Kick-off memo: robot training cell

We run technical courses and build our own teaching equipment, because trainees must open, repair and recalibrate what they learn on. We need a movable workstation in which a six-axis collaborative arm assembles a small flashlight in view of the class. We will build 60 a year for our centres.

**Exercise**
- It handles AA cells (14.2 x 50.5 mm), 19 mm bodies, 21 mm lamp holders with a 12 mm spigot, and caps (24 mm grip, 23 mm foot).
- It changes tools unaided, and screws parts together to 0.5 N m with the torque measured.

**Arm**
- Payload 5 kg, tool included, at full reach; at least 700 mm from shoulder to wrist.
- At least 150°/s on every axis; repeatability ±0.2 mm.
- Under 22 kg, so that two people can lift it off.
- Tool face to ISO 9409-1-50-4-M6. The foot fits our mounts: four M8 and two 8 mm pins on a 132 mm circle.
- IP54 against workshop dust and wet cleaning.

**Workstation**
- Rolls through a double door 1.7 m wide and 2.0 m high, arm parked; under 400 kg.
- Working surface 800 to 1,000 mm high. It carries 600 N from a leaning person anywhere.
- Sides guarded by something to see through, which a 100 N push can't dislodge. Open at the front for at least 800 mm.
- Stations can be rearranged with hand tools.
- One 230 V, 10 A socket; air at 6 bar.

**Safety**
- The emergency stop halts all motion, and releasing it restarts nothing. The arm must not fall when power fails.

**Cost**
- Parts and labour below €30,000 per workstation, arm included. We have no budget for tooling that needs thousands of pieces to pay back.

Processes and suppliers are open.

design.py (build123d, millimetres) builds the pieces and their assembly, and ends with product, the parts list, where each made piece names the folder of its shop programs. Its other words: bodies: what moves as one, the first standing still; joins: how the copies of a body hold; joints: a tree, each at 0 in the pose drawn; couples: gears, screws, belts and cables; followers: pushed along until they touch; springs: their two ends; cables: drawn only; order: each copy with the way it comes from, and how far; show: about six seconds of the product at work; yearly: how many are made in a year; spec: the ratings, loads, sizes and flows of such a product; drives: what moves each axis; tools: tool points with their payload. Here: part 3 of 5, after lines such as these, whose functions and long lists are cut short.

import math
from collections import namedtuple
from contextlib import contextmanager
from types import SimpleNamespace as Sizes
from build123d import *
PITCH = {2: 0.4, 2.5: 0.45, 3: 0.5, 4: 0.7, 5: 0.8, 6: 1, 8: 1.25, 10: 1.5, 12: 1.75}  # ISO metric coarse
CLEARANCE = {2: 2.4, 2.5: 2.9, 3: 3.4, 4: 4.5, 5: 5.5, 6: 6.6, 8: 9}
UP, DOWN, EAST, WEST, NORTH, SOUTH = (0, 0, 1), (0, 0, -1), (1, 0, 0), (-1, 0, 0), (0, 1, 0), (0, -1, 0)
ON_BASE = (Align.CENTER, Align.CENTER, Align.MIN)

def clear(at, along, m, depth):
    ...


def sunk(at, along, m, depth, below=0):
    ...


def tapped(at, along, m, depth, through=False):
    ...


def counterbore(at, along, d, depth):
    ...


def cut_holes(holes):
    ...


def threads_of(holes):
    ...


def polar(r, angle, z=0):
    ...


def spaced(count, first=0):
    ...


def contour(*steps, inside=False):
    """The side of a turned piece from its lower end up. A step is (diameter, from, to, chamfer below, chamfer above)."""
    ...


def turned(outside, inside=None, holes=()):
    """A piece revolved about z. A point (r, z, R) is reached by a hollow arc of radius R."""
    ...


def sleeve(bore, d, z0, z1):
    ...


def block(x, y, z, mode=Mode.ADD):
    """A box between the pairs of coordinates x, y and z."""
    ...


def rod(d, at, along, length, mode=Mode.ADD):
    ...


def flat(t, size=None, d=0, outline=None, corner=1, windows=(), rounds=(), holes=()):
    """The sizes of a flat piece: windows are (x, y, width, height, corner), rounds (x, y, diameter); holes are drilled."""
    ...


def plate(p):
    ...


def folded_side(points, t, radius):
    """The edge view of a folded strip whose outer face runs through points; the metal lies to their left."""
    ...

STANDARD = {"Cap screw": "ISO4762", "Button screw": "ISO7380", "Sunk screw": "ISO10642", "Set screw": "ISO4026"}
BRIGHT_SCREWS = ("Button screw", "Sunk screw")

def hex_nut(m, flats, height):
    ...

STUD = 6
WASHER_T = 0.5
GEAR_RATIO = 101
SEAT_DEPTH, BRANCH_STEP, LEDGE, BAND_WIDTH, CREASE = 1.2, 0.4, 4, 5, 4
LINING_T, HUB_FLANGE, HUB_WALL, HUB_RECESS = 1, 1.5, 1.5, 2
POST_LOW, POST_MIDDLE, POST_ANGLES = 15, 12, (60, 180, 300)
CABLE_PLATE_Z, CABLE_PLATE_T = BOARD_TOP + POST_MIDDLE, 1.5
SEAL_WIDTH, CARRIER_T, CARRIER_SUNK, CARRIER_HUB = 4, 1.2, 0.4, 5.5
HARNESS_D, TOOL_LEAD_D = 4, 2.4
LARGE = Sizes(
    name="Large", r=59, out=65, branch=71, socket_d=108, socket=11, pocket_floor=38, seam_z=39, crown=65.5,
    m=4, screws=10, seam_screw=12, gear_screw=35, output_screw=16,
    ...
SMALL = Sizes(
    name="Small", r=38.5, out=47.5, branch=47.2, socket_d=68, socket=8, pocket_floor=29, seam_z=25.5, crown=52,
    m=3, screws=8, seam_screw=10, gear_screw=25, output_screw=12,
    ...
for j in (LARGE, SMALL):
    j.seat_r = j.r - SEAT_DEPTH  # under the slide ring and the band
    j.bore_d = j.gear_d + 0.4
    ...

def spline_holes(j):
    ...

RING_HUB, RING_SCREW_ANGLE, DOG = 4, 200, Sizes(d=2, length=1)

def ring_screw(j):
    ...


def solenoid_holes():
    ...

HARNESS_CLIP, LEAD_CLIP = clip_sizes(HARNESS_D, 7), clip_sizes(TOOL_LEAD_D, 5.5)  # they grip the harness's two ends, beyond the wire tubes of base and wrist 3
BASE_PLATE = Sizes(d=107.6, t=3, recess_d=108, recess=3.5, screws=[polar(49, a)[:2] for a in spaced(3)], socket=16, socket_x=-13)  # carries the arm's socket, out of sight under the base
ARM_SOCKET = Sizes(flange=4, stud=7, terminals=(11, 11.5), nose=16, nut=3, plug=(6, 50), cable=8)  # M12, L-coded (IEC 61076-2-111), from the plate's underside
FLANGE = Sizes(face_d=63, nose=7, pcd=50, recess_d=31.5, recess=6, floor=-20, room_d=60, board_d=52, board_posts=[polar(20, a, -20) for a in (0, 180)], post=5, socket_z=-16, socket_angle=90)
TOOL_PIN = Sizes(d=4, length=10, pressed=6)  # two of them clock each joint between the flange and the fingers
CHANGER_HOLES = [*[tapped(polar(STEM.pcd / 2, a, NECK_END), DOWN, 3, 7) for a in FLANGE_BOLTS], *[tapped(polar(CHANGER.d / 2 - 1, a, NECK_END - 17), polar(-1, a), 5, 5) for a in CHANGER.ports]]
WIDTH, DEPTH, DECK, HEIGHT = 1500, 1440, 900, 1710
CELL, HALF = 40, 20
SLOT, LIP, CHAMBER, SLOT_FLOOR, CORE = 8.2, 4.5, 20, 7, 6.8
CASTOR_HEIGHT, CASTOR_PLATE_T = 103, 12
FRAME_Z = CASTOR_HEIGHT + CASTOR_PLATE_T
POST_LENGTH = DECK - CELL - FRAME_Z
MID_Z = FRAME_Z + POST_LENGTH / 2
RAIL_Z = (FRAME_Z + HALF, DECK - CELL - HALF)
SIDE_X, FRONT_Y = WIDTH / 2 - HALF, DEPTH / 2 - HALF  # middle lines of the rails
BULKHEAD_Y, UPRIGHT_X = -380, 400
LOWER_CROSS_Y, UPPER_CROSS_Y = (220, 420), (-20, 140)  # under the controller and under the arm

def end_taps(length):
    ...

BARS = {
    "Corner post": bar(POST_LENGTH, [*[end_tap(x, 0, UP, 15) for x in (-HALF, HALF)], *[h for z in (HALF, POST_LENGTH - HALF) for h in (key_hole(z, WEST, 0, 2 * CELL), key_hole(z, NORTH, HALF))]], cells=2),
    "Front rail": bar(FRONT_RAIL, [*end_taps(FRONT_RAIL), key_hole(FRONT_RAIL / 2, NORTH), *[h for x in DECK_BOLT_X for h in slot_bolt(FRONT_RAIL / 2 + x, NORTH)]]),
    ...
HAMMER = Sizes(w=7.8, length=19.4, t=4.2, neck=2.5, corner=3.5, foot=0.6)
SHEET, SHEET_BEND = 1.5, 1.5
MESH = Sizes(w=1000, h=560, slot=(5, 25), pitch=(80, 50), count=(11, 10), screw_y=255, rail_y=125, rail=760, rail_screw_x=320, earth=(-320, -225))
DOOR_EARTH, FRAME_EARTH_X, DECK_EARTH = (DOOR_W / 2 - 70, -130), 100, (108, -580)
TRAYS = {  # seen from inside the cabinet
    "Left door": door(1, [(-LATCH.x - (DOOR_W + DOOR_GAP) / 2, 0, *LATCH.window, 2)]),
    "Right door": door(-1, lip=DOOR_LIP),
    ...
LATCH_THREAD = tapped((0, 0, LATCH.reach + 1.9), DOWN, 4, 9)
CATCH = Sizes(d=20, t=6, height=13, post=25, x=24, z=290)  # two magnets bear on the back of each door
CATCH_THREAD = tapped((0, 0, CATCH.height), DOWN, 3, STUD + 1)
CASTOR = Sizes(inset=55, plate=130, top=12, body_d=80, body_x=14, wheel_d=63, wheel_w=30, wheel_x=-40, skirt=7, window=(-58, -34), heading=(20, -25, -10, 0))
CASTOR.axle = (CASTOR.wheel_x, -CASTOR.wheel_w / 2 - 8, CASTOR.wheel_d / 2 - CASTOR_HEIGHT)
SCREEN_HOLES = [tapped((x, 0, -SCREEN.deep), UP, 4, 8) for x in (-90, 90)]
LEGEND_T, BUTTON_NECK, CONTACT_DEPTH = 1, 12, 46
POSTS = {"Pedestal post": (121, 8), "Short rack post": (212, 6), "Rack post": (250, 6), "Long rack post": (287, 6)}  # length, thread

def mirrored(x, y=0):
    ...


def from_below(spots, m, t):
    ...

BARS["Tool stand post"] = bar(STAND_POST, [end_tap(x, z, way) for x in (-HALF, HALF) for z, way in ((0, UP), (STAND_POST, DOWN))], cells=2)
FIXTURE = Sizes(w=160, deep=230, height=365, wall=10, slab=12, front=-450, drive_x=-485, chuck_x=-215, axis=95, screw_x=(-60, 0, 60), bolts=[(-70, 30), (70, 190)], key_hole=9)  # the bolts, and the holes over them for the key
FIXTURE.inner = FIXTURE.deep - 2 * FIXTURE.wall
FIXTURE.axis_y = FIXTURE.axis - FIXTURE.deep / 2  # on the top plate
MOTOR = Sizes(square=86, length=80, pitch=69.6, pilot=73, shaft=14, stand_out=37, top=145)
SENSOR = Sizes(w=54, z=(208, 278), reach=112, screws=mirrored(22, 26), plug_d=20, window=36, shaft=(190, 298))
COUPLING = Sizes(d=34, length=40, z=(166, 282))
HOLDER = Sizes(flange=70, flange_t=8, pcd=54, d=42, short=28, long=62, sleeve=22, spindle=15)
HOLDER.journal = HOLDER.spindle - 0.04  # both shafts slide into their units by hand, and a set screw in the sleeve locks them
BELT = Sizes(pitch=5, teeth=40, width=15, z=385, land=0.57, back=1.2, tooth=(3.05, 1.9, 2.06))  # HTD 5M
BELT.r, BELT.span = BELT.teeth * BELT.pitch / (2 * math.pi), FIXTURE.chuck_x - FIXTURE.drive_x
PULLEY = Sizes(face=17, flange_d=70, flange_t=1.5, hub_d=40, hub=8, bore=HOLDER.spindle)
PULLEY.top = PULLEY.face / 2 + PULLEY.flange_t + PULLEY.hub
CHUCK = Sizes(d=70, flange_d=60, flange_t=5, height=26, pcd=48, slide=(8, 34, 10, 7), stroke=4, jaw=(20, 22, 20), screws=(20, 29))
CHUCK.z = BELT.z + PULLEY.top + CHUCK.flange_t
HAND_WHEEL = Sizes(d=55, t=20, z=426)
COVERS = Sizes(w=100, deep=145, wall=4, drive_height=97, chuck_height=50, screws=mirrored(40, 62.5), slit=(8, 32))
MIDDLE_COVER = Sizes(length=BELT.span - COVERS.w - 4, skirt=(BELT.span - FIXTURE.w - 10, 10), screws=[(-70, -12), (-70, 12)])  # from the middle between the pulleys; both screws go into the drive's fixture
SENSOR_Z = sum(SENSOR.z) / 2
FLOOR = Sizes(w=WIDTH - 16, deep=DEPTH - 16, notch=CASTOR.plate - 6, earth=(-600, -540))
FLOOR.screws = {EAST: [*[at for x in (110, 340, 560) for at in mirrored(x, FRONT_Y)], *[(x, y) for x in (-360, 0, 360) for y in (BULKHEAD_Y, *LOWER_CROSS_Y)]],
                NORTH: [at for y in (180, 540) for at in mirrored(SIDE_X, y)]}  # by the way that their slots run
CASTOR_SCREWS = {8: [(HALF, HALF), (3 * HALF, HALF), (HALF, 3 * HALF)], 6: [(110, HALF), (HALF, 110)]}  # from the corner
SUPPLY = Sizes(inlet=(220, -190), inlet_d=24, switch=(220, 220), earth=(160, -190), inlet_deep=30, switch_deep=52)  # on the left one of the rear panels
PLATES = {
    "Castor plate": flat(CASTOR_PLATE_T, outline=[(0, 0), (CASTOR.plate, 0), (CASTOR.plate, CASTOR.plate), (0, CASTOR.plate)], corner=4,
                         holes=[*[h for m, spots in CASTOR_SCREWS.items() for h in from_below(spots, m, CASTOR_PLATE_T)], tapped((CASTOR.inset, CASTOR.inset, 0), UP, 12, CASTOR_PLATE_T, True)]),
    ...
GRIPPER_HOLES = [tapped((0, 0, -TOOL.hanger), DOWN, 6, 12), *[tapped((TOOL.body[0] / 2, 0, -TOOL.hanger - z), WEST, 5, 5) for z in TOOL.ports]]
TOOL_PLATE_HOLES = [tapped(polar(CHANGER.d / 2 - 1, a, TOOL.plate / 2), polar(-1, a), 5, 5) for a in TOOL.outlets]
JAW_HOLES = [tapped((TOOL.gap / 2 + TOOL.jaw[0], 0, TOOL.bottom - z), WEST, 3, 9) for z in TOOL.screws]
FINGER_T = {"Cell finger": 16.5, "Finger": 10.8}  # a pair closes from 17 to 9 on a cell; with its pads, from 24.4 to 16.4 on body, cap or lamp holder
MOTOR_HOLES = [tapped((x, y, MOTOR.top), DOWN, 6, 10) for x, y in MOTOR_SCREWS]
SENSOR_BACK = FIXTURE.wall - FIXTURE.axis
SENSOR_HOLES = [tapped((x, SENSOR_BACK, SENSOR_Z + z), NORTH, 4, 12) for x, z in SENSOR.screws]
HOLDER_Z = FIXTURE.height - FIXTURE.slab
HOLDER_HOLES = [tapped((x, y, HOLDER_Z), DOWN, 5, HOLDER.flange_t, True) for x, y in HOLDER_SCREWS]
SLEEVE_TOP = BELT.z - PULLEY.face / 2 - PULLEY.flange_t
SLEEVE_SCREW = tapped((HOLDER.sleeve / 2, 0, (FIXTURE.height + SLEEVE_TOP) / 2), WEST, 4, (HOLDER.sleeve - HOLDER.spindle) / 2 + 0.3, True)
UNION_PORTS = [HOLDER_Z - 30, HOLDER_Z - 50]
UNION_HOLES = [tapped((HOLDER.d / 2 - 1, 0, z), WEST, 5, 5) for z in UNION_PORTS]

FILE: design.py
PULLEY_SCREW = tapped((PULLEY.hub_d / 2, 0, PULLEY.top - PULLEY.hub / 2), WEST, 5, (PULLEY.hub_d - PULLEY.bore) / 2 + 0.3, True)
WHEEL_SCREW = tapped((HAND_WHEEL.d / 2, 0, HAND_WHEEL.z + HAND_WHEEL.t / 2), WEST, 6, (HAND_WHEEL.d - HOLDER.spindle) / 2 + 0.6, True)
CHUCK_BOLTS = spaced(3, 60)
CHUCK_HOLES = [tapped(polar(CHUCK.pcd / 2, a, CHUCK.z), UP, 4, 9) for a in CHUCK_BOLTS]
CHUCK_TOP = CHUCK.z + CHUCK.height
SLIDE_HOLES = [tapped((x, 0, CHUCK_TOP + 0.5), DOWN, 3, 5.5) for x in CHUCK.screws]
CHUCK_JAW_HOLES = [h for x in CHUCK.screws for h in (clear((x, 0, CHUCK.jaw[2]), DOWN, 3, CHUCK.jaw[2]), counterbore((x, 0, CHUCK.jaw[2]), DOWN, 6.5, CHUCK.jaw[2] - 12))]
CHUCK_JAW_OUTLINE = [(12, -4), (12, 4), (18, 13), (31, 13), (34.5, 5), (34.5, -5), (31, -13), (18, -13)][::-1]  # the jaws close from 24 to 16
DRIVE_SHAFT_OUTSIDE = contour((MOTOR.shaft, COUPLING.z[1] + 22, HOLDER_Z - HOLDER.short - 1, 0.5, 0), (HOLDER.journal, HOLDER_Z - HOLDER.short - 1, HAND_WHEEL.z + HAND_WHEEL.t, (HOLDER.journal - MOTOR.shaft) / 2, 0.5))
AIR_TUBE = Sizes(d=7.9, seat=8, way=8.5, low=HOLDER_Z - 22, reach=11, side_port=4, passage=2.5, ring=(4, 6.3))  # the union's two passages, one inside the other
CHUCK_PORTS = [(AIR_TUBE.seat / 2 + 1.5, 0, CHUCK.z + AIR_TUBE.side_port), (0, 0, CHUCK.z + AIR_TUBE.reach + 1.5)]
CHUCK_SHAFT_OUTSIDE = contour((HOLDER.journal, AIR_TUBE.low, CHUCK.z - CHUCK.flange_t, 0.5, 0), (CHUCK.flange_d, CHUCK.z - CHUCK.flange_t, CHUCK.z, 0.3, 0.3))
CHUCK_SHAFT_INSIDE = contour((AIR_TUBE.way, AIR_TUBE.low, CHUCK.z, 0, 0))
CHUCK_SHAFT_HOLES = [sunk(polar(CHUCK.pcd / 2, a, CHUCK.z - CHUCK.flange_t), UP, 4, CHUCK.flange_t) for a in CHUCK_BOLTS]
WHEEL_OUTSIDE = contour((HAND_WHEEL.d, HAND_WHEEL.z, HAND_WHEEL.z + HAND_WHEEL.t, 1, 1))
WHEEL_INSIDE = contour((HOLDER.spindle + 0.03, HAND_WHEEL.z, HAND_WHEEL.z + HAND_WHEEL.t, 0.3, 0.3), inside=True)


def make_spindle_motor():
    with BuildPart() as motor:
        block((-MOTOR.square / 2, MOTOR.square / 2), (-MOTOR.square / 2, MOTOR.square / 2), (MOTOR.top - MOTOR.length, MOTOR.top))
        chamfer(motor.edges().filter_by(Axis.Z), 4)
        rod(MOTOR.pilot, (0, 0, MOTOR.top), UP, 2)
        rod(MOTOR.shaft + 0.06, (0, 0, MOTOR.top + 2), DOWN, 60, Mode.SUBTRACT)
        cut_holes(MOTOR_HOLES)
    return motor.part


def make_spindle_motor_shaft():
    return turned(contour((MOTOR.shaft, MOTOR.top - 58, MOTOR.top + MOTOR.stand_out, 0, 0.5)))


COUPLING_SCREWS = [tapped((COUPLING.d / 2, 0, z), WEST, 5, (COUPLING.d - MOTOR.shaft) / 2 + 0.3, True) for z in (7, COUPLING.length - 7)]


def make_coupling():
    c = COUPLING
    outside = contour((c.d, 0, 13, 0.5, 0), (c.d - 4, 13, 15, 0, 0), (c.d, 15, c.length - 15, 0, 0), (c.d - 4, c.length - 15, c.length - 13, 0, 0), (c.d, c.length - 13, c.length, 0, 0.5))
    return turned(outside, contour((MOTOR.shaft + 0.03, 0, c.length, 0.3, 0.3), inside=True), COUPLING_SCREWS)


def make_torque_sensor():
    with BuildPart() as sensor:
        block((-SENSOR.w / 2, SENSOR.w / 2), (SENSOR_BACK, SENSOR_BACK + SENSOR.reach), SENSOR.z)
        rod(SENSOR.plug_d, (0, SENSOR_BACK, SENSOR_Z), SOUTH, FIXTURE.wall - 2)
        rod(MOTOR.shaft + 0.06, (0, 0, SENSOR.z[0]), UP, SENSOR.z[1] - SENSOR.z[0], Mode.SUBTRACT)
        rod(24.1, (0, 0, SENSOR.z[0] + 10), UP, SENSOR.z[1] - SENSOR.z[0] - 20, Mode.SUBTRACT)
        cut_holes(SENSOR_HOLES)
    return sensor.part


def make_torque_sensor_shaft():
    return turned(contour((MOTOR.shaft, SENSOR.shaft[0], SENSOR.z[0] + 10.05, 0.5, 0), (24, SENSOR.z[0] + 10.05, SENSOR.z[1] - 10.05, 0, 0), (MOTOR.shaft, SENSOR.z[1] - 10.05, SENSOR.shaft[1], 0, 0.5)))


def holder_case(length, floor):
    low = HOLDER_Z - length
    return turned(contour((HOLDER.d, low, HOLDER_Z - HOLDER.flange_t, 1, 0), (HOLDER.flange, HOLDER_Z - HOLDER.flange_t, HOLDER_Z, 0.5, 0.5)),
                  contour((0 if floor else HOLDER.sleeve + 0.06, low, low + 6, 0, 0), (HOLDER.sleeve + 6.06, low + 6, HOLDER_Z - 6, 0, 0), (HOLDER.sleeve + 0.06, HOLDER_Z - 6, HOLDER_Z, 0, 0)), HOLDER_HOLES)


def holder_sleeve(length):
    low = HOLDER_Z - length + 6.05
    return turned(contour((HOLDER.sleeve + 6, low, HOLDER_Z - 6.05, 0, 0), (HOLDER.sleeve, HOLDER_Z - 6.05, SLEEVE_TOP, 0, 0)),
                  contour((HOLDER.spindle - 0.01, low, SLEEVE_TOP, 0, 0.3), inside=True), [SLEEVE_SCREW])


def make_bearing_unit_case():
    return holder_case(HOLDER.short, False)


def make_bearing_unit_sleeve():
    return holder_sleeve(HOLDER.short)


def make_rotary_union_case():
    body = holder_case(HOLDER.long, True)
    with BuildPart() as union:
        add(body)
        block((HOLDER.d / 2 - 1, HOLDER.d), (-8, 8), (HOLDER_Z - HOLDER.long, HOLDER_Z - 20), Mode.SUBTRACT)
        cut_holes(UNION_HOLES)
    return union.part


def make_rotary_union_sleeve():
    """Its air tube reaches through the hollow shaft into the chuck, and brings its own seals."""
    a, (upper, lower), low, r = AIR_TUBE, UNION_PORTS, HOLDER_Z - HOLDER.long + 6.05, HOLDER.sleeve / 2 + 3
    body, grooves, outer_passage = holder_sleeve(HOLDER.long), [sleeve(2 * r - 4, 2 * r + 2, z - 2, z + 2) for z in UNION_PORTS], sleeve(*a.ring, upper - 2, CHUCK.z + a.side_port + 2)
    with BuildPart() as rotor:
        add(body)
        rod(HOLDER.spindle + 1, (0, 0, low), UP, a.low - 0.5 - low)
        rod(a.d, (0, 0, low), UP, CHUCK.z + a.reach - low)
        add([*grooves, outer_passage], mode=Mode.SUBTRACT)
        rod(a.passage, (0, 0, lower - 2), UP, CHUCK.z + a.reach - lower + 2, Mode.SUBTRACT)
        for x, z in ((0, lower), (a.ring[0] / 2 + 0.2, upper), (a.ring[0] / 2 + 0.2, CHUCK.z + a.side_port)):
            rod(a.passage - 0.2, (x, 0, z), EAST, r, Mode.SUBTRACT)
    return rotor.part


def make_drive_shaft():
    return turned(DRIVE_SHAFT_OUTSIDE)


def make_chuck_shaft():
    return turned(CHUCK_SHAFT_OUTSIDE, CHUCK_SHAFT_INSIDE, CHUCK_SHAFT_HOLES)


def make_hand_wheel():
    return turned(WHEEL_OUTSIDE, WHEEL_INSIDE, [WHEEL_SCREW])


def belt_teeth(point, count, play=0):
    root, tip, deep = BELT.tooth
    return [point(k * BELT.pitch + u, -BELT.land - h) for k in range(count) for u, h in ((-root / 2 - play, 0), (-tip / 2 - play, deep + play), (tip / 2 + play, deep + play), (root / 2 + play, 0))]


def make_pulley():
    p = PULLEY
    with BuildPart() as pulley:
        with BuildSketch():
            Polygon(*belt_teeth(lambda s, h: polar(BELT.r + h, math.degrees(s / BELT.r))[:2], BELT.teeth, 0.1), align=None)
        extrude(amount=p.face / 2, both=True)
        for side in (-1, 1):
            rod(p.flange_d, (0, 0, side * p.face / 2), (0, 0, side), p.flange_t)
        rod(p.hub_d, (0, 0, p.top), DOWN, p.hub)
        rod(p.bore + 0.02, (0, 0, p.top), DOWN, 2 * p.top, Mode.SUBTRACT)
        cut_holes([PULLEY_SCREW])
    return pulley.part


def belt_point(s, h):
    """The point s along the belt's pitch line and h outside it."""
    half = BELT.span + math.pi * BELT.r
    side, s = (1, s % (2 * half)) if s % (2 * half) < half else (-1, s % (2 * half) - half)
    x, y = (s - BELT.span / 2, -BELT.r - h) if s < BELT.span else (BELT.span / 2 + (BELT.r + h) * math.sin((s - BELT.span) / BELT.r), -(BELT.r + h) * math.cos((s - BELT.span) / BELT.r))
    return side * x, side * y


def make_belt():
    with BuildPart() as belt:
        with BuildSketch():
            SlotCenterToCenter(BELT.span, 2 * (BELT.r + BELT.back))
            Polygon(*belt_teeth(belt_point, round(2 * BELT.span / BELT.pitch) + BELT.teeth), align=None, mode=Mode.SUBTRACT)
        extrude(amount=BELT.width / 2, both=True)
    return belt.part


def make_chuck_body():
    start, end, w, deep = CHUCK.slide
    with BuildPart() as chuck:
        rod(CHUCK.d, (0, 0, CHUCK.z), UP, CHUCK.height)
        with PolarLocations(0, 3):  # the jaws' T-slots
            block((start - 2, CHUCK.d), (-w / 2 - 0.05, w / 2 + 0.05), (CHUCK_TOP - deep, CHUCK_TOP), Mode.SUBTRACT)
            block((start - 2, CHUCK.d), (-w / 2 - 2.05, w / 2 + 2.05), (CHUCK_TOP - deep - 3, CHUCK_TOP - deep + 0.05), Mode.SUBTRACT)
        rod(AIR_TUBE.seat, (0, 0, CHUCK.z), UP, AIR_TUBE.reach + 3, Mode.SUBTRACT)  # its two ports
        rod(AIR_TUBE.seat + 6, (0, 0, CHUCK.z + AIR_TUBE.side_port - 1.5), UP, 3, Mode.SUBTRACT)
        cut_holes(CHUCK_HOLES)
    return chuck.part


def make_chuck_slide():
    start, end, w, deep = CHUCK.slide
    with BuildPart() as slide:
        block((start + CHUCK.stroke + 2, end), (-w / 2, w / 2), (CHUCK_TOP - deep, CHUCK_TOP + 0.5))
        block((start + CHUCK.stroke + 2, end), (-w / 2 - 2, w / 2 + 2), (CHUCK_TOP - deep - 3, CHUCK_TOP - deep))
        cut_holes(SLIDE_HOLES)
    return slide.part


def make_chuck_jaw():
    return plate(flat(CHUCK.jaw[2], outline=CHUCK_JAW_OUTLINE, holes=CHUCK_JAW_HOLES))


def belt_cover(height, side, top_hole=0):
    """side: the way along x that the belt leaves."""
    c = COVERS
    with BuildPart() as cover:
        Box(c.w, c.deep, height, align=ON_BASE)
        fillet(cover.edges().filter_by(Axis.Z) + cover.edges().group_by(Axis.Z)[-1], 1)
        Box(c.w - 2 * c.wall, c.deep - 2 * c.wall, height - c.wall, align=ON_BASE, mode=Mode.SUBTRACT)
        with Locations([(side * c.w / 2, s * (BELT.r - BELT.land)) for s in (-1, 1)]):  # too narrow for a finger
            Box(4 * c.wall, *c.slit, align=ON_BASE, mode=Mode.SUBTRACT)
        for x, y in c.screws[::3]:  # feet, and the key's way to their screws
            block((x - 7, x + 7), (y - 7, y + 7), (0, c.wall))
            rod(CLEARANCE[4], (x, y, 0), UP, c.wall, Mode.SUBTRACT)
            rod(8, (x, y, c.wall), UP, height, Mode.SUBTRACT)
        if top_hole:
            rod(top_hole, (0, 0, 0), UP, height, Mode.SUBTRACT)
    return cover.part


def make_drive_cover():
    return belt_cover(COVERS.drive_height, 1)


def make_chuck_cover():
    return belt_cover(COVERS.chuck_height, -1, CHUCK.d + 6)


def make_middle_cover():
    """Laid over both runs of the belt. Its skirt hangs between the fixtures, and keeps fingertips from the belt's lower edge."""
    c, m, run = COVERS, MIDDLE_COVER, BELT.r - BELT.land
    (slit, top), (skirt, drop) = c.slit, m.skirt
    inner, outer = run - slit / 2 - c.wall, run + slit / 2 + c.wall
    with BuildPart() as cover:
        for length, z in ((m.length, (0, top + c.wall)), (skirt, (-drop, 0))):
            block((-length / 2, length / 2), (-outer, outer), z)
        for y in ((-inner, inner), (run - slit / 2, run + slit / 2), (-run - slit / 2, slit / 2 - run)):
            block((-m.length, m.length), y, (-2 * drop, top), Mode.SUBTRACT)
        block((-m.length / 2, 26 - m.length / 2), (-inner - 1, inner + 1), (0, c.wall))  # the foot, and the key's way to its screws
        for x, y in m.screws:
            rod(CLEARANCE[4], (x, y, 0), UP, c.wall, Mode.SUBTRACT)
            rod(8, (x, y, c.wall), UP, 2 * top, Mode.SUBTRACT)
    return cover.part


# ---- Wiring ducts, valves and electrics: bought
DUCT = Sizes(w=40, h=45, wall=2, slot=6, pitch=16, rib=12)
DUCTS = {"Long duct": ((-688, -60), 90, 1040, 440), "Cross duct": ((-534, 260), 0, 264, 90), "Valve duct": ((-380, 420), 90, 360, 120), "Front duct": ((-614, -540), 0, 104, 30)}  # middle, heading, length, screws


def duct(name):
    at, heading, length, screw = DUCTS[name]
    with BuildPart() as channel:
        Box(length, DUCT.w, DUCT.h, align=ON_BASE)
        block((-length, length), (DUCT.wall - DUCT.w / 2, DUCT.w / 2 - DUCT.wall), (DUCT.wall, DUCT.h), Mode.SUBTRACT)
        with Locations((0, 0, DUCT.rib)), GridLocations(DUCT.pitch, 1, int(length / DUCT.pitch) - 1, 1):
            Box(DUCT.slot, 2 * DUCT.w, DUCT.h - DUCT.rib - 7, align=ON_BASE, mode=Mode.SUBTRACT)
        cut_holes([clear((x, y, DUCT.wall), DOWN, 6, DUCT.wall) for x, y in mirrored(screw)])
    return channel.part


def duct_lid(name):
    with BuildPart() as lid:
        with Locations((0, 0, DUCT.h - 5)):
            Box(DUCTS[name][2], DUCT.w + 3, 6.5, align=ON_BASE)
            Box(DUCTS[name][2], DUCT.w, 5, align=ON_BASE, mode=Mode.SUBTRACT)
    return lid.part


def make_long_duct():
    return duct("Long duct")


def make_cross_duct():
    return duct("Cross duct")


def make_valve_duct():
    return duct("Valve duct")


def make_front_duct():
    return duct("Front duct")


def make_long_duct_lid():
    return duct_lid("Long duct")


def make_cross_duct_lid():
    return duct_lid("Cross duct")

def make_valve_duct_lid():
    return duct_lid("Valve duct")


def make_front_duct_lid():
    return duct_lid("Front duct")


FOOT_T = 4
VALVES = Sizes(at=(-520, 460), foot=(150, 60), screw=66, count=5, pitch=20, base=28, top=56, coil=80, coil_length=14, closed_centre=(0, 2))
VALVES.x = [VALVES.pitch * (k - (VALVES.count - 1) / 2) for k in range(VALVES.count)]
VALVES.coils = [(x, y) for k, x in enumerate(VALVES.x) for y in (23, 8)[:1 + (k in VALVES.closed_centre)]]  # two on the valves of chuck and gripper
VALVE_PORTS = {(k, port): tapped((x, y, VALVES.top), DOWN, 5, 5) for k, x in enumerate(VALVES.x) for port, y in enumerate((-22, -10))}
CHUCK_AIR, CHANGER_AIR = ((0, 0), (0, 1)), ((2, 0), (2, 1), (3, 0))  # valve and port of each hose; the other ports are plugged
IO_BOARD = Sizes(at=(-480, 540), foot=(130, 60), screw=57, top=50)
AIR_UNIT = Sizes(at=(-590, 620), foot=(90, 44), screw=36, top=96)
AIR_BRACKET = Sizes(at=(-425, 620), w=50, height=185, back=35, toe=15, t=5, bend=7.5, bolts=mirrored(14), screws=[(x, 160) for x in (-15, 15)])
AIR_BRACKET_HOLES = [*[clear((x, y, AIR_BRACKET.t), DOWN, 6, AIR_BRACKET.t) for x, y in AIR_BRACKET.bolts], *[clear((x, AIR_BRACKET.back, z), NORTH, 4, AIR_BRACKET.t) for x, z in AIR_BRACKET.screws]]
SHUT_OFF_HOLES = [tapped((x, AIR_BRACKET.back + AIR_BRACKET.t, z), NORTH, 4, 9) for x, z in AIR_BRACKET.screws]
CONTROLLER = Sizes(size=(475, 268, 423), screws=mirrored(252, (LOWER_CROSS_Y[1] - LOWER_CROSS_Y[0]) / 2))


def foot_plate(unit):
    Box(*unit.foot, FOOT_T, align=ON_BASE)
    cut_holes([clear((x, y, FOOT_T), DOWN, 6, FOOT_T) for x, y in mirrored(unit.screw)])


def make_valve_island():
    v = VALVES
    with BuildPart() as island:
        foot_plate(v)
        Box(v.count * v.pitch + 10, v.foot[1], v.base, align=ON_BASE)
        with GridLocations(v.pitch, 1, v.count, 1):
            Box(v.pitch - 2, v.foot[1], v.top, align=ON_BASE)
        cut_holes(list(VALVE_PORTS.values()))
    return island.part


def make_port_plug():
    with BuildPart() as blanking:
        with BuildSketch():
            RegularPolygon(4, 6, major_radius=False)
        extrude(amount=3.5)
        rod(5, (0, 0, 0), DOWN, 4)
    return blanking.part


def make_valve_coil():
    with BuildPart() as coil:
        block((1 - VALVES.pitch / 2, VALVES.pitch / 2 - 1), (-VALVES.coil_length / 2, VALVES.coil_length / 2), (VALVES.top, VALVES.coil))
    return coil.part


def make_terminal_board():
    with BuildPart() as board:
        foot_plate(IO_BOARD)
        Box(96, IO_BOARD.foot[1], IO_BOARD.top - 22, align=ON_BASE)
        with GridLocations(1, 30, 1, 2):
            Box(90, 12, IO_BOARD.top, align=ON_BASE)
        with Locations((0, 0, IO_BOARD.top - 3)), GridLocations(7.5, 30, 11, 2):
            Cylinder(2, 3, align=ON_BASE, mode=Mode.SUBTRACT)
    return board.part


def make_air_unit():
    with BuildPart() as unit:
        foot_plate(AIR_UNIT)
        rod(36, (0, 0, 0), UP, 45)
        block((-22, 22), (-22, 22), (45, 75))
        rod(52, (0, 0, 75), UP, AIR_UNIT.top - 75)
    return unit.part


def air_bracket_side():
    b = AIR_BRACKET
    return [(-b.toe, 0), (b.back + b.t, 0), (b.back + b.t, b.height)]


def make_air_bracket():
    b = AIR_BRACKET
    side = folded_side(air_bracket_side(), b.t, b.bend)
    with BuildPart() as bracket:
        extrude(Plane.YZ * side, amount=b.w / 2, both=True)
        cut_holes(AIR_BRACKET_HOLES)
    return bracket.part


def make_shut_off_valve():
    y = AIR_BRACKET.back + AIR_BRACKET.t
    with BuildPart() as valve:
        block((-20, 20), (y, y + 18), (110, 175))
        rod(24, (0, y + 18, 145), NORTH, 12)
        cut_holes(SHUT_OFF_HOLES)
    return valve.part


def make_controller():
    w, deep, height = CONTROLLER.size
    with BuildPart() as box:
        Box(w, deep, height, align=ON_BASE)
        fillet(box.edges().filter_by(Axis.Z), 8)
        Box(w + 55, deep - 30, FOOT_T, align=ON_BASE)
        with Locations((0, -deep / 2, 90)), Locations([(0, 0, 14 * k) for k in range(8)]):  # air inlet
            Box(200, 6, 6, mode=Mode.SUBTRACT)
        cut_holes([clear((x, y, FOOT_T), DOWN, 6, FOOT_T) for x, y in CONTROLLER.screws])
    return box.part


def make_mains_inlet():
    return turned(contour((34, -12, 0, 1, 0), (SUPPLY.inlet_d, 0, SUPPLY.inlet_deep, 0, 1)), contour((20, -12, -2, 0, 0), (0, -2, SUPPLY.inlet_deep, 0, 0)))


def make_inlet_nut():
    return hex_nut(SUPPLY.inlet_d, 32, 6)


def make_main_switch():
    with BuildPart() as switch:
        with BuildSketch():
            RectangleRounded(48, 48, 5)
        extrude(amount=6)
        rod(40, (0, 0, 6), UP, 8)
        with BuildSketch(Plane.XY.offset(14)):
            SlotOverall(36, 10, rotation=90)
        extrude(amount=14)
        rod(22, (0, 0, 0), DOWN, BUTTON_NECK)
    return switch.part


def make_main_switch_block():
    """With the nut that draws the switch onto the panel."""
    with BuildPart() as contacts:
        rod(29, (0, 0, 0), DOWN, BUTTON_NECK + 2)
        block((-22, 22), (-25, 25), (-SUPPLY.switch_deep, -BUTTON_NECK - 2))
        rod(22, (0, 0, 0), DOWN, BUTTON_NECK + 1, Mode.SUBTRACT)
    return contacts.part


DIN_HEIGHT, DIN_WIDTH = 7.5, 35  # top-hat rail, EN 60715
MODULES = {  # width, height, depth, upper or lower rail, place along it
    "Breaker": (54, 85, 70, -1, -320), "Power supply": (63, 125, 113, -1, -220), "Stepper drive": (48, 150, 97, -1, -110), "Terminal strip": (110, 55, 42, -1, 60),
    "PLC": (110, 100, 75, 1, -220), "Safety relay": (45, 99, 114, 1, 60), "Ethernet switch": (30, 100, 75, 1, -80),
}


LUG = Sizes(t=0.8, length=16, barrel=4.4, washer=0.8, flange=0.8, stud=10)


def make_earth_lug(m):
    with BuildPart() as lug:
        with BuildSketch():
            Circle(m)
            Rectangle(LUG.barrel - 1, LUG.length, align=(Align.CENTER, Align.MAX))
            Circle((m + 0.3) / 2, mode=Mode.SUBTRACT)
        extrude(amount=LUG.t)
        rod(LUG.barrel, (0, -LUG.length, LUG.barrel / 2), NORTH, LUG.length / 2)
    return lug.part


def make_toothed_lock_washer(m):
    with BuildPart() as washer:
        with BuildSketch():
            Circle(m)
            with PolarLocations(m, 8):
                Rectangle(1.6, 1.2, mode=Mode.SUBTRACT)
            Circle((m + 0.3) / 2, mode=Mode.SUBTRACT)
        extrude(amount=LUG.washer)
    return washer.part


def make_earth_stud():
    return turned(contour((7.5, 0, LUG.flange, 0, 0), (6, LUG.flange, LUG.stud, 0, 0.6)))


def make_din_rail():
    side = [(DIN_WIDTH / 2, DIN_HEIGHT), (DIN_WIDTH / 2, DIN_HEIGHT - 1), (13.5, DIN_HEIGHT - 1), (13.5, 0), (-13.5, 0), (-13.5, DIN_HEIGHT - 1), (-DIN_WIDTH / 2, DIN_HEIGHT - 1), (-DIN_WIDTH / 2, DIN_HEIGHT), (-12.5, DIN_HEIGHT), (-12.5, 1), (12.5, 1), (12.5, DIN_HEIGHT)]
    with BuildPart() as rail:
        with BuildSketch(Plane.YZ):
            Polygon(*side[::-1], align=None)
        extrude(amount=MESH.rail / 2, both=True)
        cut_holes([clear((x, y, 1), DOWN, 4, 1) for x, y in mirrored(MESH.rail_screw_x)])
    return rail.part


def module(name):
    w, h, deep = MODULES[name][:3]
    with BuildPart() as case:
        block((-w / 2, w / 2), (-h / 2, h / 2), (DIN_HEIGHT - 3, deep - 14))
        block((-w / 2, w / 2), (15 - h / 2, h / 2 - 15), (DIN_HEIGHT, deep))
        with BuildSketch(Plane.YZ):  # two catches snap behind the rail
            side = [(DIN_WIDTH / 2 + 0.4, DIN_HEIGHT - 3), (DIN_WIDTH / 2 - 0.6, DIN_HEIGHT - 1), (DIN_WIDTH / 2, DIN_HEIGHT - 1), (DIN_WIDTH / 2, DIN_HEIGHT)]
            Polygon(*side, *[(-y, z) for y, z in side[::-1]], align=None)
        extrude(amount=w, both=True, mode=Mode.SUBTRACT)
        for s in (-1, 1):
            block((-w, w), (s * (DIN_WIDTH / 2 + 1.5), s * (DIN_WIDTH / 2 + 2.7)), (0, 22), Mode.SUBTRACT)
            block((-w, w), (s * (DIN_WIDTH / 2 - 1), s * DIN_WIDTH / 2), (DIN_HEIGHT, 22), Mode.SUBTRACT)
        with Locations((0, 0, deep - 17)), GridLocations(9, h - 15, int(w / 9) - 1, 2):  # terminal screws
            Cylinder(2.2, 3, align=ON_BASE, mode=Mode.SUBTRACT)
    return case.part


def make_breaker():
    return module("Breaker")


def make_power_supply():
    return module("Power supply")


def make_stepper_drive():
    return module("Stepper drive")


def make_terminal_strip():
    return module("Terminal strip")


def make_plc():
    return module("PLC")


def make_safety_relay():
    return module("Safety relay")


def make_ethernet_switch():
    return module("Ethernet switch")


# ======================================================================================================================
# What each piece is made of, or bought as
# ======================================================================================================================
PIECES = {}
ALLOY, BRIGHT, WHITE, BLACK, GREY, BLUE = "aluminium 6061-T6", "aluminium", "#e4e7f0 paint", "black plastic", "#8b8e93 paint", "#a8d4e8 paint"


def made(material, finish, *names):
    for name in names:
        PIECES[name] = {"folder": name.lower().replace(" ", "_"), "material": material, "finish": finish}


def bought(name, what, material, finish, grams, holes=(), threads=(), **more):
    threads = [*threads_of(holes), *threads]
    PIECES[name] = {"bought": what, "material": material, "finish": finish, "grams": grams, **({"threads": threads} if threads else {}), **more}


def thread(d, z0, z1, male=True, pitch=0):
    return {"male": male, "d": d, "pitch": pitch or PITCH[d], "from": [0, 0, z0], "to": [0, 0, z1]}


def both(*names):
    return [f"{j.name} {name}" for name in names for j in (LARGE, SMALL)]


made("aluminium A356", GREY, *both("housing"), "Elbow")
made("PA12", BLUE, *both("cap"))
made("foam", "black rubber", *both("gasket"))  # closed-cell EPDM
made("rubber NBR", "black rubber", "Finger pad")
made("alloy steel 42CrMo4", "steel", *both("rotor shaft", "brake hub"), "Brake pin", "Locating pin")
made("stainless steel 304", "stainless steel", *both("wire tube"), "Brake spring")
made("steel C45", "steel", *both("brake star"))
made("steel DC01", "zinc steel", *both("cable plate"))
made("FR4", "green plastic", *both("drive board"), "End drive board", "Tool board")
made(ALLOY, BRIGHT, *both("output flange", "seal carrier"), "Base", "Shoulder tube end", "Elbow tube end", "Forearm tube end", "Upper arm tube", "Forearm tube", "Tool flange", "Tool stem", "Tool neck", "Tool hanger",
     *FINGER_T, "Chuck jaw", "Hand wheel", "Chute", "Chute wedge", *POSTS, *PLATES)
made("aluminium 6063-T6", BRIGHT, *BARS)
made("steel DC01", WHITE, *TRAYS, "Rear panel", "Supply panel", "Floor", "Console", "Console cheek", "Door stop bar")
made("mild steel S235", "zinc steel", "Castor plate", "Brake bracket")
made("aluminium 5052-H32", BRIGHT, "Air bracket")
made("stainless steel 303", "stainless steel", "Drive shaft", "Chuck shaft")
made("ABS", BLACK, "Deck end strip")
made("acrylic", "clear", "Side pane", "Return pane")
made("resin", "clear", "Drive cover", "Chuck cover", "Middle cover")

LARGE.bearings, SMALL.bearings = {"front": 6805, "rear": 6806, "steady": 6703}, {"front": 6802, "rear": 6804, "steady": 6700}
LARGE.motor, SMALL.motor = f"1.4 N m at {LARGE.amps} A and 3000 rpm, peak 3.9 N m", f"0.25 N m at {SMALL.amps} A and 3000 rpm, peak 0.7 N m"
LARGE.grams = {"ring": 640, "spline": 450, "wave": 130, "stator": 332, "magnets": 120, "front": 22, "rear": 25, "steady": 4, "encoder": 14, "seal": 8, "spring": 2.3, "preload": 1, "shim": 2}
SMALL.grams = {"ring": 200, "spline": 125, "wave": 30, "stator": 83, "magnets": 32, "front": 7, "rear": 18, "steady": 2, "encoder": 6, "seal": 4, "spring": 0.5, "preload": 0.3, "shim": 0.9}
for j in (LARGE, SMALL):
    gear = f"strain wave reducer, hat type with crossed roller bearing, size {j.gear_size}, ratio {GEAR_RATIO}"
    bought(f"{j.name} flexspline", gear, "steel", "steel", j.grams["ring"])
    bought(f"{j.name} circular spline", gear, "steel", "steel", j.grams["spline"], spline_holes(j))
    bought(f"{j.name} wave generator", gear, "steel", "steel", j.grams["wave"])
    for name, finish, part in (("stator", "copper", "stator"), ("magnet ring", "nickel", "magnets")):
        bought(f"{j.name} {name}", f"frameless torque motor {j.stator_d} x {j.stack}, bore {j.magnet_bore}, 48 V, {j.motor}", "steel", finish, j.grams[part])
    for seat, number in j.bearings.items():
        for ring, share in (("inner", 0.35), ("outer", 0.65)):
            bought(f"Bearing {number} {ring} ring", "ball bearing {} {}, {} x {} x {}".format(number, "2Z" if seat == "rear" else "2RS", *getattr(j, seat)), "steel", "steel", round(share * j.grams[seat], 1))
    bought(f"{j.name} preload washer", f"wave spring washer for bearing {j.bearings['front']}, {j.preload.newtons} N as fitted", "spring steel", "blackened steel", j.grams["preload"], flexible=True)
    bought(f"{j.name} shaft seal", "radial shaft seal {} x {} x {}".format(*j.seal, SEAL_WIDTH), "rubber NBR", "black rubber", j.grams["seal"] / 4)
    bought(f"{j.name} brake lining", "dry friction lining {} x {} x {}, friction 0.35".format(*j.lining, LINING_T), "plastic", "dark grey plastic", j.grams["spring"] / 2)
    bought(f"{j.name} star spring", f"wave spring washer, bore {j.star_seat}, free height {j.spring.free}, {j.spring.newtons} N as fitted", "spring steel", "blackened steel", j.grams["spring"], flexible=True)
    bought(f"{j.name} shim", f"shim ring DIN 988 {j.star_seat} x {j.shim_d} x {WASHER_T}", "steel", "steel", j.grams["shim"])
    bought(f"{j.name} circlip", f"shaft circlip DIN 471 {j.star_seat} x {j.clip.t}, groove {j.clip.groove} x {j.groove_top - j.groove_z:.1f}", "spring steel", "blackened spring steel", j.grams["shim"])
    bought(f"{j.name} grommet", f"rubber grommet for a {j.grommet.hole} mm hole, {j.grommet.hole} x {HARNESS_D}, {CABLE_PLATE_T} mm panel", "rubber", "black rubber", j.grams["shim"], flexible=True)
    bought(f"{j.name} motor ring", f"incremental magnetic encoder ring {j.ring_d} on a hub", "aluminium", "dark grey plastic", j.grams["encoder"])
    bought(f"{j.name} output ring", f"absolute magnetic encoder ring {j.ring_d} on a hub", "aluminium", "dark grey plastic", j.grams["encoder"], [ring_screw(j)])
    bought(f"{j.name} slide ring", f"slit PTFE guide band {j.socket} wide", "PTFE", "#b9bcc0 plastic", j.grams["seal"], flexible=True)
    bought(f"{j.name} sealing band", f"flat sealing ring {BAND_WIDTH + 1} wide with a lip, bore {0.96 * 2 * j.seat_r:.0f} before it is stretched on", "rubber NBR", "black rubber", j.grams["seal"] / 2)
bought("End grommet", f"rubber grommet for a {SMALL.grommet.hole} mm hole, {SMALL.grommet.hole} x {TOOL_LEAD_D}, {CABLE_PLATE_T} mm panel", "rubber", "black rubber", SMALL.grams["shim"], flexible=True)
for name, clip in (("Harness clip", HARNESS_CLIP), ("Lead clip", LEAD_CLIP)):
    bought(name, f"P-clip, a cable clamp for {clip.d} mm, screw M3", "PA6", "white plastic", clip.d / 10)
bought("Solenoid frame", "push solenoid with a plain push rod, 12 V 3 W, frame 20 x 12 x 11, stroke 3", "steel", "zinc steel", 11, solenoid_holes())
bought("Solenoid plunger", PIECES["Solenoid frame"]["bought"], "steel", "zinc steel", 3)
bought("Dog screw", "set screw with dog point ISO 4028 M3 x 5", "steel", "blackened steel", 0.2, threads=[thread(3, 0, -RING_HUB)])
bought("Arm socket", "M12 panel socket, L-coded, 4 poles and earth on its shell, side-entry terminals, 63 V 16 A", "brass", "chrome", 22, threads=[thread(BASE_PLATE.socket, 0, ARM_SOCKET.stud, pitch=1.5), thread(12, -ARM_SOCKET.flange, -ARM_SOCKET.nose, pitch=1)])
bought("Arm socket nut", "lock nut M16 x 1.5", "brass", "chrome", 4, threads=[thread(BASE_PLATE.socket, 0, ARM_SOCKET.nut, False, 1.5)])
bought("Arm plug", "M12 cable plug with cord grip, L-coded, 4 poles and earth, 63 V 16 A", "PA6", "grey plastic", 20, threads=[thread(12, -ARM_SOCKET.plug[0], -ARM_SOCKET.nose, False, 1)])
for length in (FLANGE.post, SMALL.post_top, POST_MIDDLE, POST_LOW, CATCH.post):
    bought(f"Standoff {length}", f"hexagon standoff M3 x {length}, male and female", "brass", "brass", round(0.17 * length + 0.3, 1),
           threads=[thread(3, 0, -STUD if length > STUD else -5), thread(3, length, length - min(STUD, length - 0.6), False)])
bought("Encoder reader", "magnetic encoder read head, 3.3 V", "plastic", BLACK, 0.1)
bought("Harness plug", "latching header with plug, 4 poles, 48 V 15 A", "PA6", "white plastic", 1)
bought("Motor plug", "latching header with plug, 3 poles, 48 V 15 A, 30 A peak", "PA6", "white plastic", 1)
bought("Lead plug", "latching header with plug, 4 poles, 2 A, for wires to 0.25 mm2", "PA6", "white plastic", 0.3)
bought("Sealing washer", "nylon sealing washer 3 x 6 x 0.5", "PA6", "white plastic", 0.1)
bought("Tool socket", "sealed M8 panel socket, 12 V 0.6 A", "brass", "chrome", 4, threads=[thread(8, 0, -8)])
bought("Changer master", "pneumatic tool changer 48, master side, 5 kg, locked by spring and released by air, with self-sealing air ports", "aluminium", BRIGHT, 125, CHANGER_HOLES)
bought("Tool plate", "pneumatic tool changer 48, tool side", "aluminium", BRIGHT, 70, TOOL_PLATE_HOLES)
bought("Tool sensor", "flush factor-1 inductive proximity switch 27 x 10 x 6, 24 V 0.3 W, range 3 on aluminium as on steel, with its lead", "PBT", BLACK, 5)
bought("Air fitting", "push-in fitting M5 for 4 mm hose", "brass", "chrome", 4, threads=[thread(5, 0, -4)])
for name, more in (("Hammer nut", ""), ("Sprung hammer nut", ", with leaf spring")):
    bought(name, f"serrated hammer nut M6 for slot 8 with a {CHAMBER} mm chamber{more}", "steel", "zinc steel", 4.5, threads=[thread(6, HAMMER.neck - LIP, -LIP - HAMMER.t, False)])
bought("Nut spring", PIECES["Sprung hammer nut"]["bought"], "spring steel", "blackened steel", 0.2, flexible=True)
bought("Post cap", "end cap for profile 40 x 40", "PA6", "#3c4048 plastic", 6)
bought("Cable bush", "snap-in cable bush 22 x 40", "PA6", BLACK, 4)
for name, grams in (("Side pane gasket", 130), ("Return pane gasket", 60)):
    bought(name, f"glazing strip for slot 8 and 5 mm panes, {grams} g", "rubber EPDM", "black rubber", grams)
for name in ("Hinge post leaf", "Hinge door leaf"):
    bought(name, "die-cast hinge 60 x 56", "zinc", "black paint", 55)
for name, finish, grams in (("Latch body", "chrome", 120), ("Latch barrel", "#3b62b5 paint", 40)):
    bought(name, "flush cabinet lock with clamp bracket", "zinc", finish, grams, [LATCH_THREAD] * (name == "Latch barrel"))
bought("Latch cam", "lock cam 48", "steel", "zinc steel", 13)
bought("Door magnet", "ferrite pot magnet 20 x 6 with threaded bush M3, 30 N", "steel", "zinc steel", 11, [CATCH_THREAD])
PIECES["Washer M3"] = {"bought": "ISO7089 M3"}
for name, finish, grams in (("top", "zinc steel", 250), ("body", "#eeeadb paint", 650), ("wheel", BLACK, 90), ("adjuster", "#e2481f plastic", 35), ("foot", "black rubber", 110)):
    bought(f"Castor {name}", "levelling castor 63 with stud M12, 250 kg", "aluminium", finish, grams, threads=[thread(12, 0, CASTOR_PLATE_T)] * (name == "top"))
for name, finish, grams in (("Screen case", "#50555b plastic", 650), ("Screen glass", "#8d9cab plastic", 60)):
    bought(name, "touchscreen 7 inch, 24 V 5 W", "ABS", finish, grams, SCREEN_HOLES * (name == "Screen case"))
bought("Screen clamp", "mounting clamp for a 7 inch touchscreen", "steel", "zinc steel", 95)
bought("Hose tie", "cable tie 2.5", "PA6", BLACK, 0.1)
for name in ("Upper arm strap", "Forearm strap"):
    bought(name, "cable tie 4.8 x 360", "PA6", "white plastic", 2, flexible=True)
bought("Hose clip", "saddle clip for three 4 mm hoses", "PA6", BLACK, 2)
bought("Stop collar", "emergency stop button 22, turn to release", "PA6", "#d5d7da plastic", 15, threads=[thread(22, 0, -BUTTON_NECK, pitch=1)])
bought("Stop head", "emergency stop button 22, turn to release", "PA6", "#e8351e plastic", 20)
bought("Button", "push button 22", "zinc", "chrome", 25, threads=[thread(22, 0, -BUTTON_NECK, pitch=1)])
bought("Contact block", "contact block with nut, two contacts, 24 V 3 A", "PA6", BLACK, 35, threads=[thread(22, 0, -BUTTON_NECK - 1, False, 1)])
bought("Legend holder", "legend holder 22 with card", "ABS", BLACK, 2)
bought("Legend card", "legend holder 22 with card", "PVC", "#e9c62b plastic", 0.3)
PIECES["Cell"] = {"bought": "CELL AA", "finish": "#d9d6c8 paint", "prop": True}
bought("Lamp holder", "lamp holder of the flashlight", "ABS", "#3f9b35 plastic", 6, prop=True)
bought("Gripper body", "parallel gripper with its air cylinder, bore 16, 34 N at 6 bar", "aluminium", BRIGHT, 130, GRIPPER_HOLES)
bought("Gripper jaw", PIECES["Gripper body"]["bought"], "steel", "steel", 15, JAW_HOLES)
bought("Chuck body", "three-jaw chuck 70 with its air cylinder, 130 N at 6 bar", "aluminium", "#44474b paint", 260, CHUCK_HOLES)
bought("Chuck slide", PIECES["Chuck body"]["bought"], "steel", "steel", 18, SLIDE_HOLES)
bought("Spindle motor", "stepper motor NEMA 34 with encoder, 24 V 4 A, 4 N m", "steel", "black paint", 2000, MOTOR_HOLES)
bought("Spindle motor shaft", PIECES["Spindle motor"]["bought"], "steel", "steel", 115)
bought("Coupling", "disc coupling 34 x 40, bores 14", "aluminium", BRIGHT, 80, COUPLING_SCREWS)
bought("Torque sensor", "rotary torque sensor 5 N m, 24 V 2 W", "aluminium", "#2f7fc1 paint", 800, SENSOR_HOLES)
bought("Torque sensor shaft", PIECES["Torque sensor"]["bought"], "steel", "steel", 240)
for name, what, grams, holes in (("Bearing unit", "flanged double ball bearing unit, bore 15", (130, 110), HOLDER_HOLES),
                                 ("Rotary union", "two-way rotary union on ball bearings, bore 15, with the air tube for a chuck", (210, 250), HOLDER_HOLES + UNION_HOLES)):
    bought(f"{name} case", what, "aluminium", BRIGHT, grams[0], holes)
    bought(f"{name} sleeve", what, "steel", "steel", grams[1], [SLEEVE_SCREW])
bought("Pulley", "timing pulley HTD 5M, 40 teeth, 15 wide", "aluminium", BRIGHT, 160, [PULLEY_SCREW])
bought("Belt", "timing belt HTD 740-5M-15", "rubber CR", "black rubber", 40)
for name, (at, turn, length, screw) in DUCTS.items():
    bought(name, f"slotted wiring duct 40 x 45, {length} long", "PVC", "#b4bac2 plastic", round(0.3 * length))
    bought(f"{name} lid", f"clip-on duct lid 40, {length} long", "PVC", "#b4bac2 plastic", round(0.1 * length))
bought("Valve island", "valve island, two 5/3 closed-centre and three 5/2 solenoid valves, ports M5, with exhaust silencers, 24 V 2 W", "aluminium", "#d8d4c8 paint", 850, VALVE_PORTS.values())
bought("Port plug", "blanking plug M5 with sealing ring, 10 bar", "brass", "chrome", 2, threads=[thread(5, 0, -4)])
bought("Valve coil", PIECES["Valve island"]["bought"], "PA6", BLACK, 40)
bought("Terminal board", "terminal board, 22 poles, 24 V", "PA6", "#3f9b55 plastic", 180)
bought("Air unit", "filter regulator G1/4, 6 bar", "aluminium", "#d8d4c8 paint", 380)
bought("Shut-off valve", "hand shut-off valve G1/4 with coupling", "aluminium", "#b9cdd8 paint", 120, SHUT_OFF_HOLES)
bought("Controller", "robot controller with fan, 230 V in, 48 V 12.5 A out, brake resistor, safety inputs, 300 J of stored charge to brake the arm when the mains fails", "steel", "#9a9da1 paint", 15000)
bought("Mains inlet", "mains inlet 230 V 10 A with earth", "PA6", BLACK, 40, threads=[thread(SUPPLY.inlet_d, 0, 12, pitch=1.5)])
bought("Main switch", "main switch's handle for a 22 hole, takes a padlock", "PA6", "#e8351e plastic", 30, threads=[thread(22, 0, -BUTTON_NECK, pitch=1)])
bought("Main switch block", "main switch with nut, two poles, 230 V 16 A", "PA6", BLACK, 80, threads=[thread(22, 0, -BUTTON_NECK - 1, False, 1)])
for m in (4, 6):
    bought(f"Earth lug M{m}", f"ring lug M{m} for the earth wire, 2.5 mm2", "copper", "zinc steel", m / 4)
    bought(f"Toothed lock washer M{m}", f"toothed lock washer DIN 6797 M{m}", "spring steel", "zinc steel", m / 20)
bought("Earth stud", "weld stud M6 x 10", "steel", "copper", 2.3, threads=[thread(6, LUG.stud, LUG.flange)])
bought("Inlet nut", "lock nut M24 x 1.5", "PA6", BLACK, 4, threads=[thread(SUPPLY.inlet_d, 0, 6, False, 1.5)])
bought("DIN rail", f"top-hat rail 35 x 7.5, {MESH.rail} long", "steel", "zinc steel", 250)
for name, what, grams in (("Breaker", "residual-current breaker with switch, 230 V 10 A 30 mA", 300), ("Power supply", "power supply 230 V to 24 V 10 A 240 W", 1000), ("Stepper drive", "stepper drive 24 V 4 A", 500),
                          ("Terminal strip", "fused terminals 24 V, with earth terminals", 250), ("PLC", "PLC 24 V 12 W, 14 inputs, 10 outputs, 2 analogue", 420),
                          ("Safety relay", "two-channel safety relay 24 V 6 A, with monitored manual reset and a signal contact", 280), ("Ethernet switch", "Ethernet switch 24 V 2 W", 170)):
    bought(name, f"{what}, clips on a DIN rail", "PC", "#6f747a plastic", grams)

# ======================================================================================================================
# Placing the pieces, in the order in which they go together
# ======================================================================================================================
PLACES, BODIES, SCREWS = {}, {"frame": []}, {}
JOINS, JOINTS, COUPLES, FOLLOWERS, SPRINGS, DRIVES, CABLES, ORDER = [], [], [], [], [], [], [], []
open_steps = [ORDER]


def xyz(v):
    return [round(c, 4) + 0.0 for c in v]


def point(frame, at=(0, 0, 0)):
    return (frame * Pos(at)).position


def way_of(frame, way):
    return point(frame, way) - frame.position


def put(name, place, body="frame", **joins):
    PLACES.setdefault(name, []).append(place)
    copy = f"{name}-{len(PLACES[name])}"
    BODIES.setdefault(body, []).append(copy)
    JOINS.extend([copy, other, kind] for kind, others in joins.items() for other in ([others] if isinstance(others, str) else others))
    return copy


def step(copies, way=None, travel=60, **how):
    open_steps[-1].append({"put": list(copies), **({"from": xyz(way), "travel": travel} if way else {}), **how})
    return copies


def fit(name, place, way=None, travel=60, body="frame", **joins):
    return step([put(name, place, body, **joins)], way, travel)[0]


@contextmanager
def group(name, way=None, travel=60, **how):
    """What is built aside, and then put on as one."""
    open_steps.append([])
    yield
    name = f"{name} {1 + sum(s.get('group', '').rsplit(' ', 1)[0] == name for s in ORDER)}"
    ORDER.append({"group": name, "steps": open_steps.pop()})
    step([f"@{name}"], way, travel, **how)


def way_in(at, out, travel, inside):
    """Straight in; or, in the panelled cabinet, from beside the mesh panel, where the door opening leads."""
    if not inside:
        return {"way": out, "travel": travel}
    start, lane = at + Vector(out) * travel, SIDE_X - 130
    clear_of_wall = Vector(*[min(max(c, -lane), lane) for c in (start.X, start.Y)], at.Z)
    moves = [start - at, clear_of_wall - start, Vector(math.copysign(lane, at.X + 200) - clear_of_wall.X, 0, 0)]
    return {"path": [xyz(move) for move in moves if move.length > 1]}


def screws(kind, m, length, frame, holes, body="frame", under=0, travel=0, inside=False):
    """under: how far the head bears below the hole's mouth."""
    name, by_way = f"{kind} M{m}x{length}", {}
    PIECES[name], SCREWS[name] = {"bought": f"{STANDARD[kind]} M{m}x{length}", **({"finish": "zinc steel"} if kind in BRIGHT_SCREWS else {})}, (kind, m, length)
    for h in holes:
        along = way_of(frame, h.along)
        by_way.setdefault(tuple(xyz(-along)), []).append(put(name, Plane(point(frame, h.at) + along * under, z_dir=-along).location, body))
    for way, copies in by_way.items():
        step(copies, **way_in(PLACES[name][int(copies[0].rsplit("-", 1)[1]) - 1].position, way, travel or round(length + max(under, 0) + 2), inside))


def nuts(m, frame, holes, body="frame"):
    PIECES[f"Nut M{m}"] = {"bought": f"ISO4032 M{m}"}
    along = way_of(frame, holes[0].along)
    step([put(f"Nut M{m}", Plane(point(frame, h.at) + along * h.depth, z_dir=along).location, body) for h in holes], along, 12)


def hammer_nut(at, out, slot):
    names = ("Sprung hammer nut", "Nut spring") if slot == UP else ("Hammer nut",)
    step([put(name, Plane(at, x_dir=slot, z_dir=out).location) for name in names], out, 15, turn={"at": xyz(at), "axis": xyz(out), "angle": 90})


@contextmanager
def bolted(kind, frame, holes, slots=(EAST,), inside=False):
    """Hammer nuts go into the slots, then the piece on the profile, and then its screws."""
    for k, h in enumerate(holes):
        hammer_nut(point(frame, Vector(h.at) + Vector(h.along) * h.depth), -way_of(frame, h.along), slots[k % len(slots)])
    yield
    screws(kind, 6, min(n for n in (12, 16, 20) if n >= holes[0].depth + 8), frame, holes, inside=inside)


def through(spots, m, t):
    return [clear((x, y, t), DOWN, m, t) for x, y, *z in spots]


EARTH_LUGS = {}


def earth_point(name, frame, m=4, body="frame"):
    """A toothed washer on bare metal, and the lug on it; its wire leaves along -y."""
    for piece, z in (("Toothed lock washer", 0), ("Earth lug", LUG.washer)):
        fit(f"{piece} M{m}", frame * Pos(0, 0, z), way_of(frame, UP), 20, body)
    EARTH_LUGS[name] = point(frame, (0, -LUG.length, LUG.washer + LUG.barrel / 2))


def earth_screw(name, frame):
    earth_point(name, frame)
    screws("Button screw", 4, 8, frame, through([(0, 0)], 4, LUG.washer + LUG.t))
    nuts(4, frame, [clear((0, 0, 0), DOWN, 4, SHEET)])


def earth_bolt(name, frame):
    """On a profile whose slot runs along x."""
    with bolted("Button screw", frame, through([(0, 0)], 6, LUG.washer + LUG.t)):
        earth_point(name, frame, 6)


def earth_stud(name, frame, sheet, body="frame"):
    fit("Earth stud", frame, way_of(frame, UP), 20, body, weld=sheet)
    earth_point(name, frame * Pos(0, 0, LUG.flange), 6, body)
    nuts(6, frame, [clear((0, 0, LUG.flange), UP, 6, LUG.washer + LUG.t)], body)


def dowel(d, length, place, way, body, hole):
    PIECES[f"Dowel {d}x{length}"] = {"bought": f"ISO2338 {d}x{length}"}
    fit(f"Dowel {d}x{length}", place, way, 20, body, press=hole)


def tool_pins(frame, holes, body, piece):
    for h in holes:
        out = -way_of(frame, h.along)
        dowel(TOOL_PIN.d, TOOL_PIN.length, Plane(point(frame, h.at) - out * TOOL_PIN.pressed, z_dir=out).location, out, body, piece)


def hinge(name, on, moves, frame, **more):
    JOINTS.append({"name": name, "type": "hinge", "on": on, "moves": moves, "at": xyz(frame.position), "axis": xyz(way_of(frame, UP)), **more})


def driven_slide(name, on, frame, way, stroke, by, newtons, speed):
    JOINTS.append({"name": name, "type": "slide", "on": on, "moves": name, "at": xyz(frame.position), "axis": xyz(way_of(frame, way)), "range": [0, stroke]})
    DRIVES.append({"joint": name, "by": by, "rated": newtons, "peak": newtons, "speed": speed})


def cable(d, finish, *corners, bend=0):
    """A run of straights and bends. A corner is a point, or a body and a point."""
    corners = [(c[0], Vector(c[1])) if isinstance(tuple(c)[0], str) else ("frame", Vector(c)) for c in corners]
    ways = [(b - a).normalized() for (_, a), (_, b) in zip(corners, corners[1:])]
    run = [(*corners[0], ways[0])]
    for (body, corner), a, b in zip(corners[1:], ways, ways[1:]):
        lead = (bend or 3 * d + 0.5) * math.tan(math.radians(a.get_angle(b) / 2))
        run += [(body, at, way) for at, way in ((corner - a * lead, a), (corner + b * lead, b))[:1 + (lead > 0.1)] if (at - run[-1][1]).length > 0.5]
    CABLES.append({"d": d, "finish": finish, "through": [[body, xyz(at), xyz(way)] for body, at, way in [*run, (*corners[-1], ways[-1])]]})


# ---- Cabinet frame
def lying(name, middle, way):
    return Plane(Vector(middle) - Vector(way) * (BARS[name].length / 2), x_dir=Vector(UP).cross(Vector(way)), z_dir=way).location


def slide_in(name, frame, way=None, travel=0):
    """A profile with a button screw in each end, whose heads slide along the slots of its neighbours."""
    with group(name.lower(), way, travel):
        fit(name, frame)
        screws("Button screw", 8, 20, frame, end_taps(BARS[name].length), under=-LIP)


def rail(name, middle, along, way=None, travel=0):
    slide_in(name, lying(name, middle, along), way, travel)


def mullion(x, y, way, travel):
    slide_in("Mullion", Pos(x, y, FRAME_Z + CELL), way, travel)


def slot_screws(spots, way):
    """Across a profile, from the floor of its far slot."""
    screws("Cap screw", 6, 35, Location(), [clear(at, way, 6, CELL) for at in spots], under=-SLOT_FLOOR, travel=52)


CORNERS = ((-1, -1), (1, -1), (1, 1), (-1, 1))
rail("Cross member", (0, BULKHEAD_Y, RAIL_Z[0]), EAST)
for s in (-1, 1):
    mullion(s * UPRIGHT_X, BULKHEAD_Y, (s, 0, 0), 380)
rail("Cross member", (0, BULKHEAD_Y, RAIL_Z[1]), EAST, EAST, WIDTH)
for s in (-1, 1):
    for name, z in zip(("Lower side rail", "Upper side rail"), RAIL_Z):
        rail(name, (s * SIDE_X, 0, z), NORTH, NORTH, 380)
for z, places in zip(RAIL_Z, (LOWER_CROSS_Y, UPPER_CROSS_Y)):
    for y in places:
        rail("Cross member", (0, y, z), EAST, NORTH, DEPTH / 2 - y + CELL)
for s in (-1, 1):
    mullion(s * SIDE_X, 0, NORTH, DEPTH / 2 + CELL)
step([put("Corner post", Pos(a * (WIDTH / 2 - CELL), b * FRONT_Y, FRAME_Z) * Rot(0, 0, 90 - 90 * a)) for a, b in CORNERS], UP, POST_LENGTH + CELL)
for z in RAIL_Z:
    rail("Front rail", (0, -FRONT_Y, z), EAST, UP, DECK - z)
with group("rear frame", UP, POST_LENGTH + CELL):
    rail("Front rail", (0, FRONT_Y, RAIL_Z[0]), EAST)
    mullion(0, FRONT_Y, EAST, WIDTH / 2)
    rail("Front rail", (0, FRONT_Y, RAIL_Z[1]), EAST, EAST, WIDTH / 2)

FLOOR_AT = Pos(0, 0, FRAME_Z - SHEET)
slots, holes = zip(*[(slot, clear((x, y, 0), UP, 6, SHEET)) for slot, spots in FLOOR.screws.items() for x, y in spots])
with bolted("Button screw", FLOOR_AT, holes, slots):
    fit("Floor", FLOOR_AT, DOWN)
earth_screw("floor", FLOOR_AT * Pos(*FLOOR.earth, SHEET) * Rot(0, 0, 90))
earth_bolt("frame", Pos(FRAME_EARTH_X, BULKHEAD_Y, FRAME_Z + CELL))

for k, (a, b) in enumerate(CORNERS):
    corner, castor = Pos(a * WIDTH / 2, b * DEPTH / 2, CASTOR_HEIGHT) * Rot(0, 0, 90 * k), f"castor {k + 1}"
    with bolted("Sunk screw", corner, from_below(CASTOR_SCREWS[6], 6, CASTOR_PLATE_T), [way_of(corner, way) for way in (EAST, NORTH)]):
        fit("Castor plate", corner, DOWN)
    screws("Sunk screw", 8, 25, corner, from_below([CASTOR_SCREWS[8][0], CASTOR_SCREWS[8][1 + k % 2]], 8, CASTOR_PLATE_T))
    swivel = Pos(point(corner, (CASTOR.inset, CASTOR.inset, 0))) * Rot(0, 0, CASTOR.heading[k])
    axle, foot = swivel * Pos(CASTOR.wheel_x, 0, CASTOR.axle[2]) * Rot(90, 0, 0), swivel * Pos(CASTOR.body_x + 6, 0, 0)
    step([put("Castor top", swivel), put("Castor body", swivel, castor), put("Castor wheel", axle, f"{castor} wheel"), put("Castor adjuster", foot, castor), put("Castor foot", foot, castor)], DOWN, 30)
    hinge(castor, "frame", castor, swivel)
    hinge(f"{castor} wheel", castor, f"{castor} wheel", axle)

CONTROLLER_AT = Pos(0, sum(LOWER_CROSS_Y) / 2, FRAME_Z + CELL)
with bolted("Button screw", CONTROLLER_AT, through(CONTROLLER.screws, 6, FOOT_T)):
    fit("Controller", CONTROLLER_AT, UP, DECK)


# ---- Electrics and the doors' stop
def facing(at, way):
    """An upright sheet whose z looks that way."""
    return Plane(at, x_dir=Vector(UP).cross(Vector(way)), z_dir=way).location


MESH_AT = facing((0, BULKHEAD_Y - HALF, MID_Z), SOUTH)
with bolted("Button screw", MESH_AT, through(TRAYS["Mesh panel"].rounds, 6, SHEET), [UP]), group("electrics", SOUTH, 400):
    fit("Mesh panel", MESH_AT)
    for level in (-1, 1):
        frame = MESH_AT * Pos(0, level * MESH.rail_y, SHEET)
        holes = [clear((x, y, 1), DOWN, 4, 1 + SHEET) for x, y in mirrored(MESH.rail_screw_x)]
        din_rail = fit("DIN rail", frame, SOUTH, 30)
        screws("Button screw", 4, 8, frame, holes)
        nuts(4, frame, holes)
        for name, (w, h, deep, on, x) in MODULES.items():
            if on == level:
                fit(name, frame * Pos(x, 0, 0), SOUTH, 20, snap=din_rail)
    earth_screw("mesh panel", MESH_AT * Pos(*MESH.earth, SHEET) * Rot(0, 0, 90))

STOP_BAR_AT = facing((0, CELL - DEPTH / 2, MID_Z), NORTH)
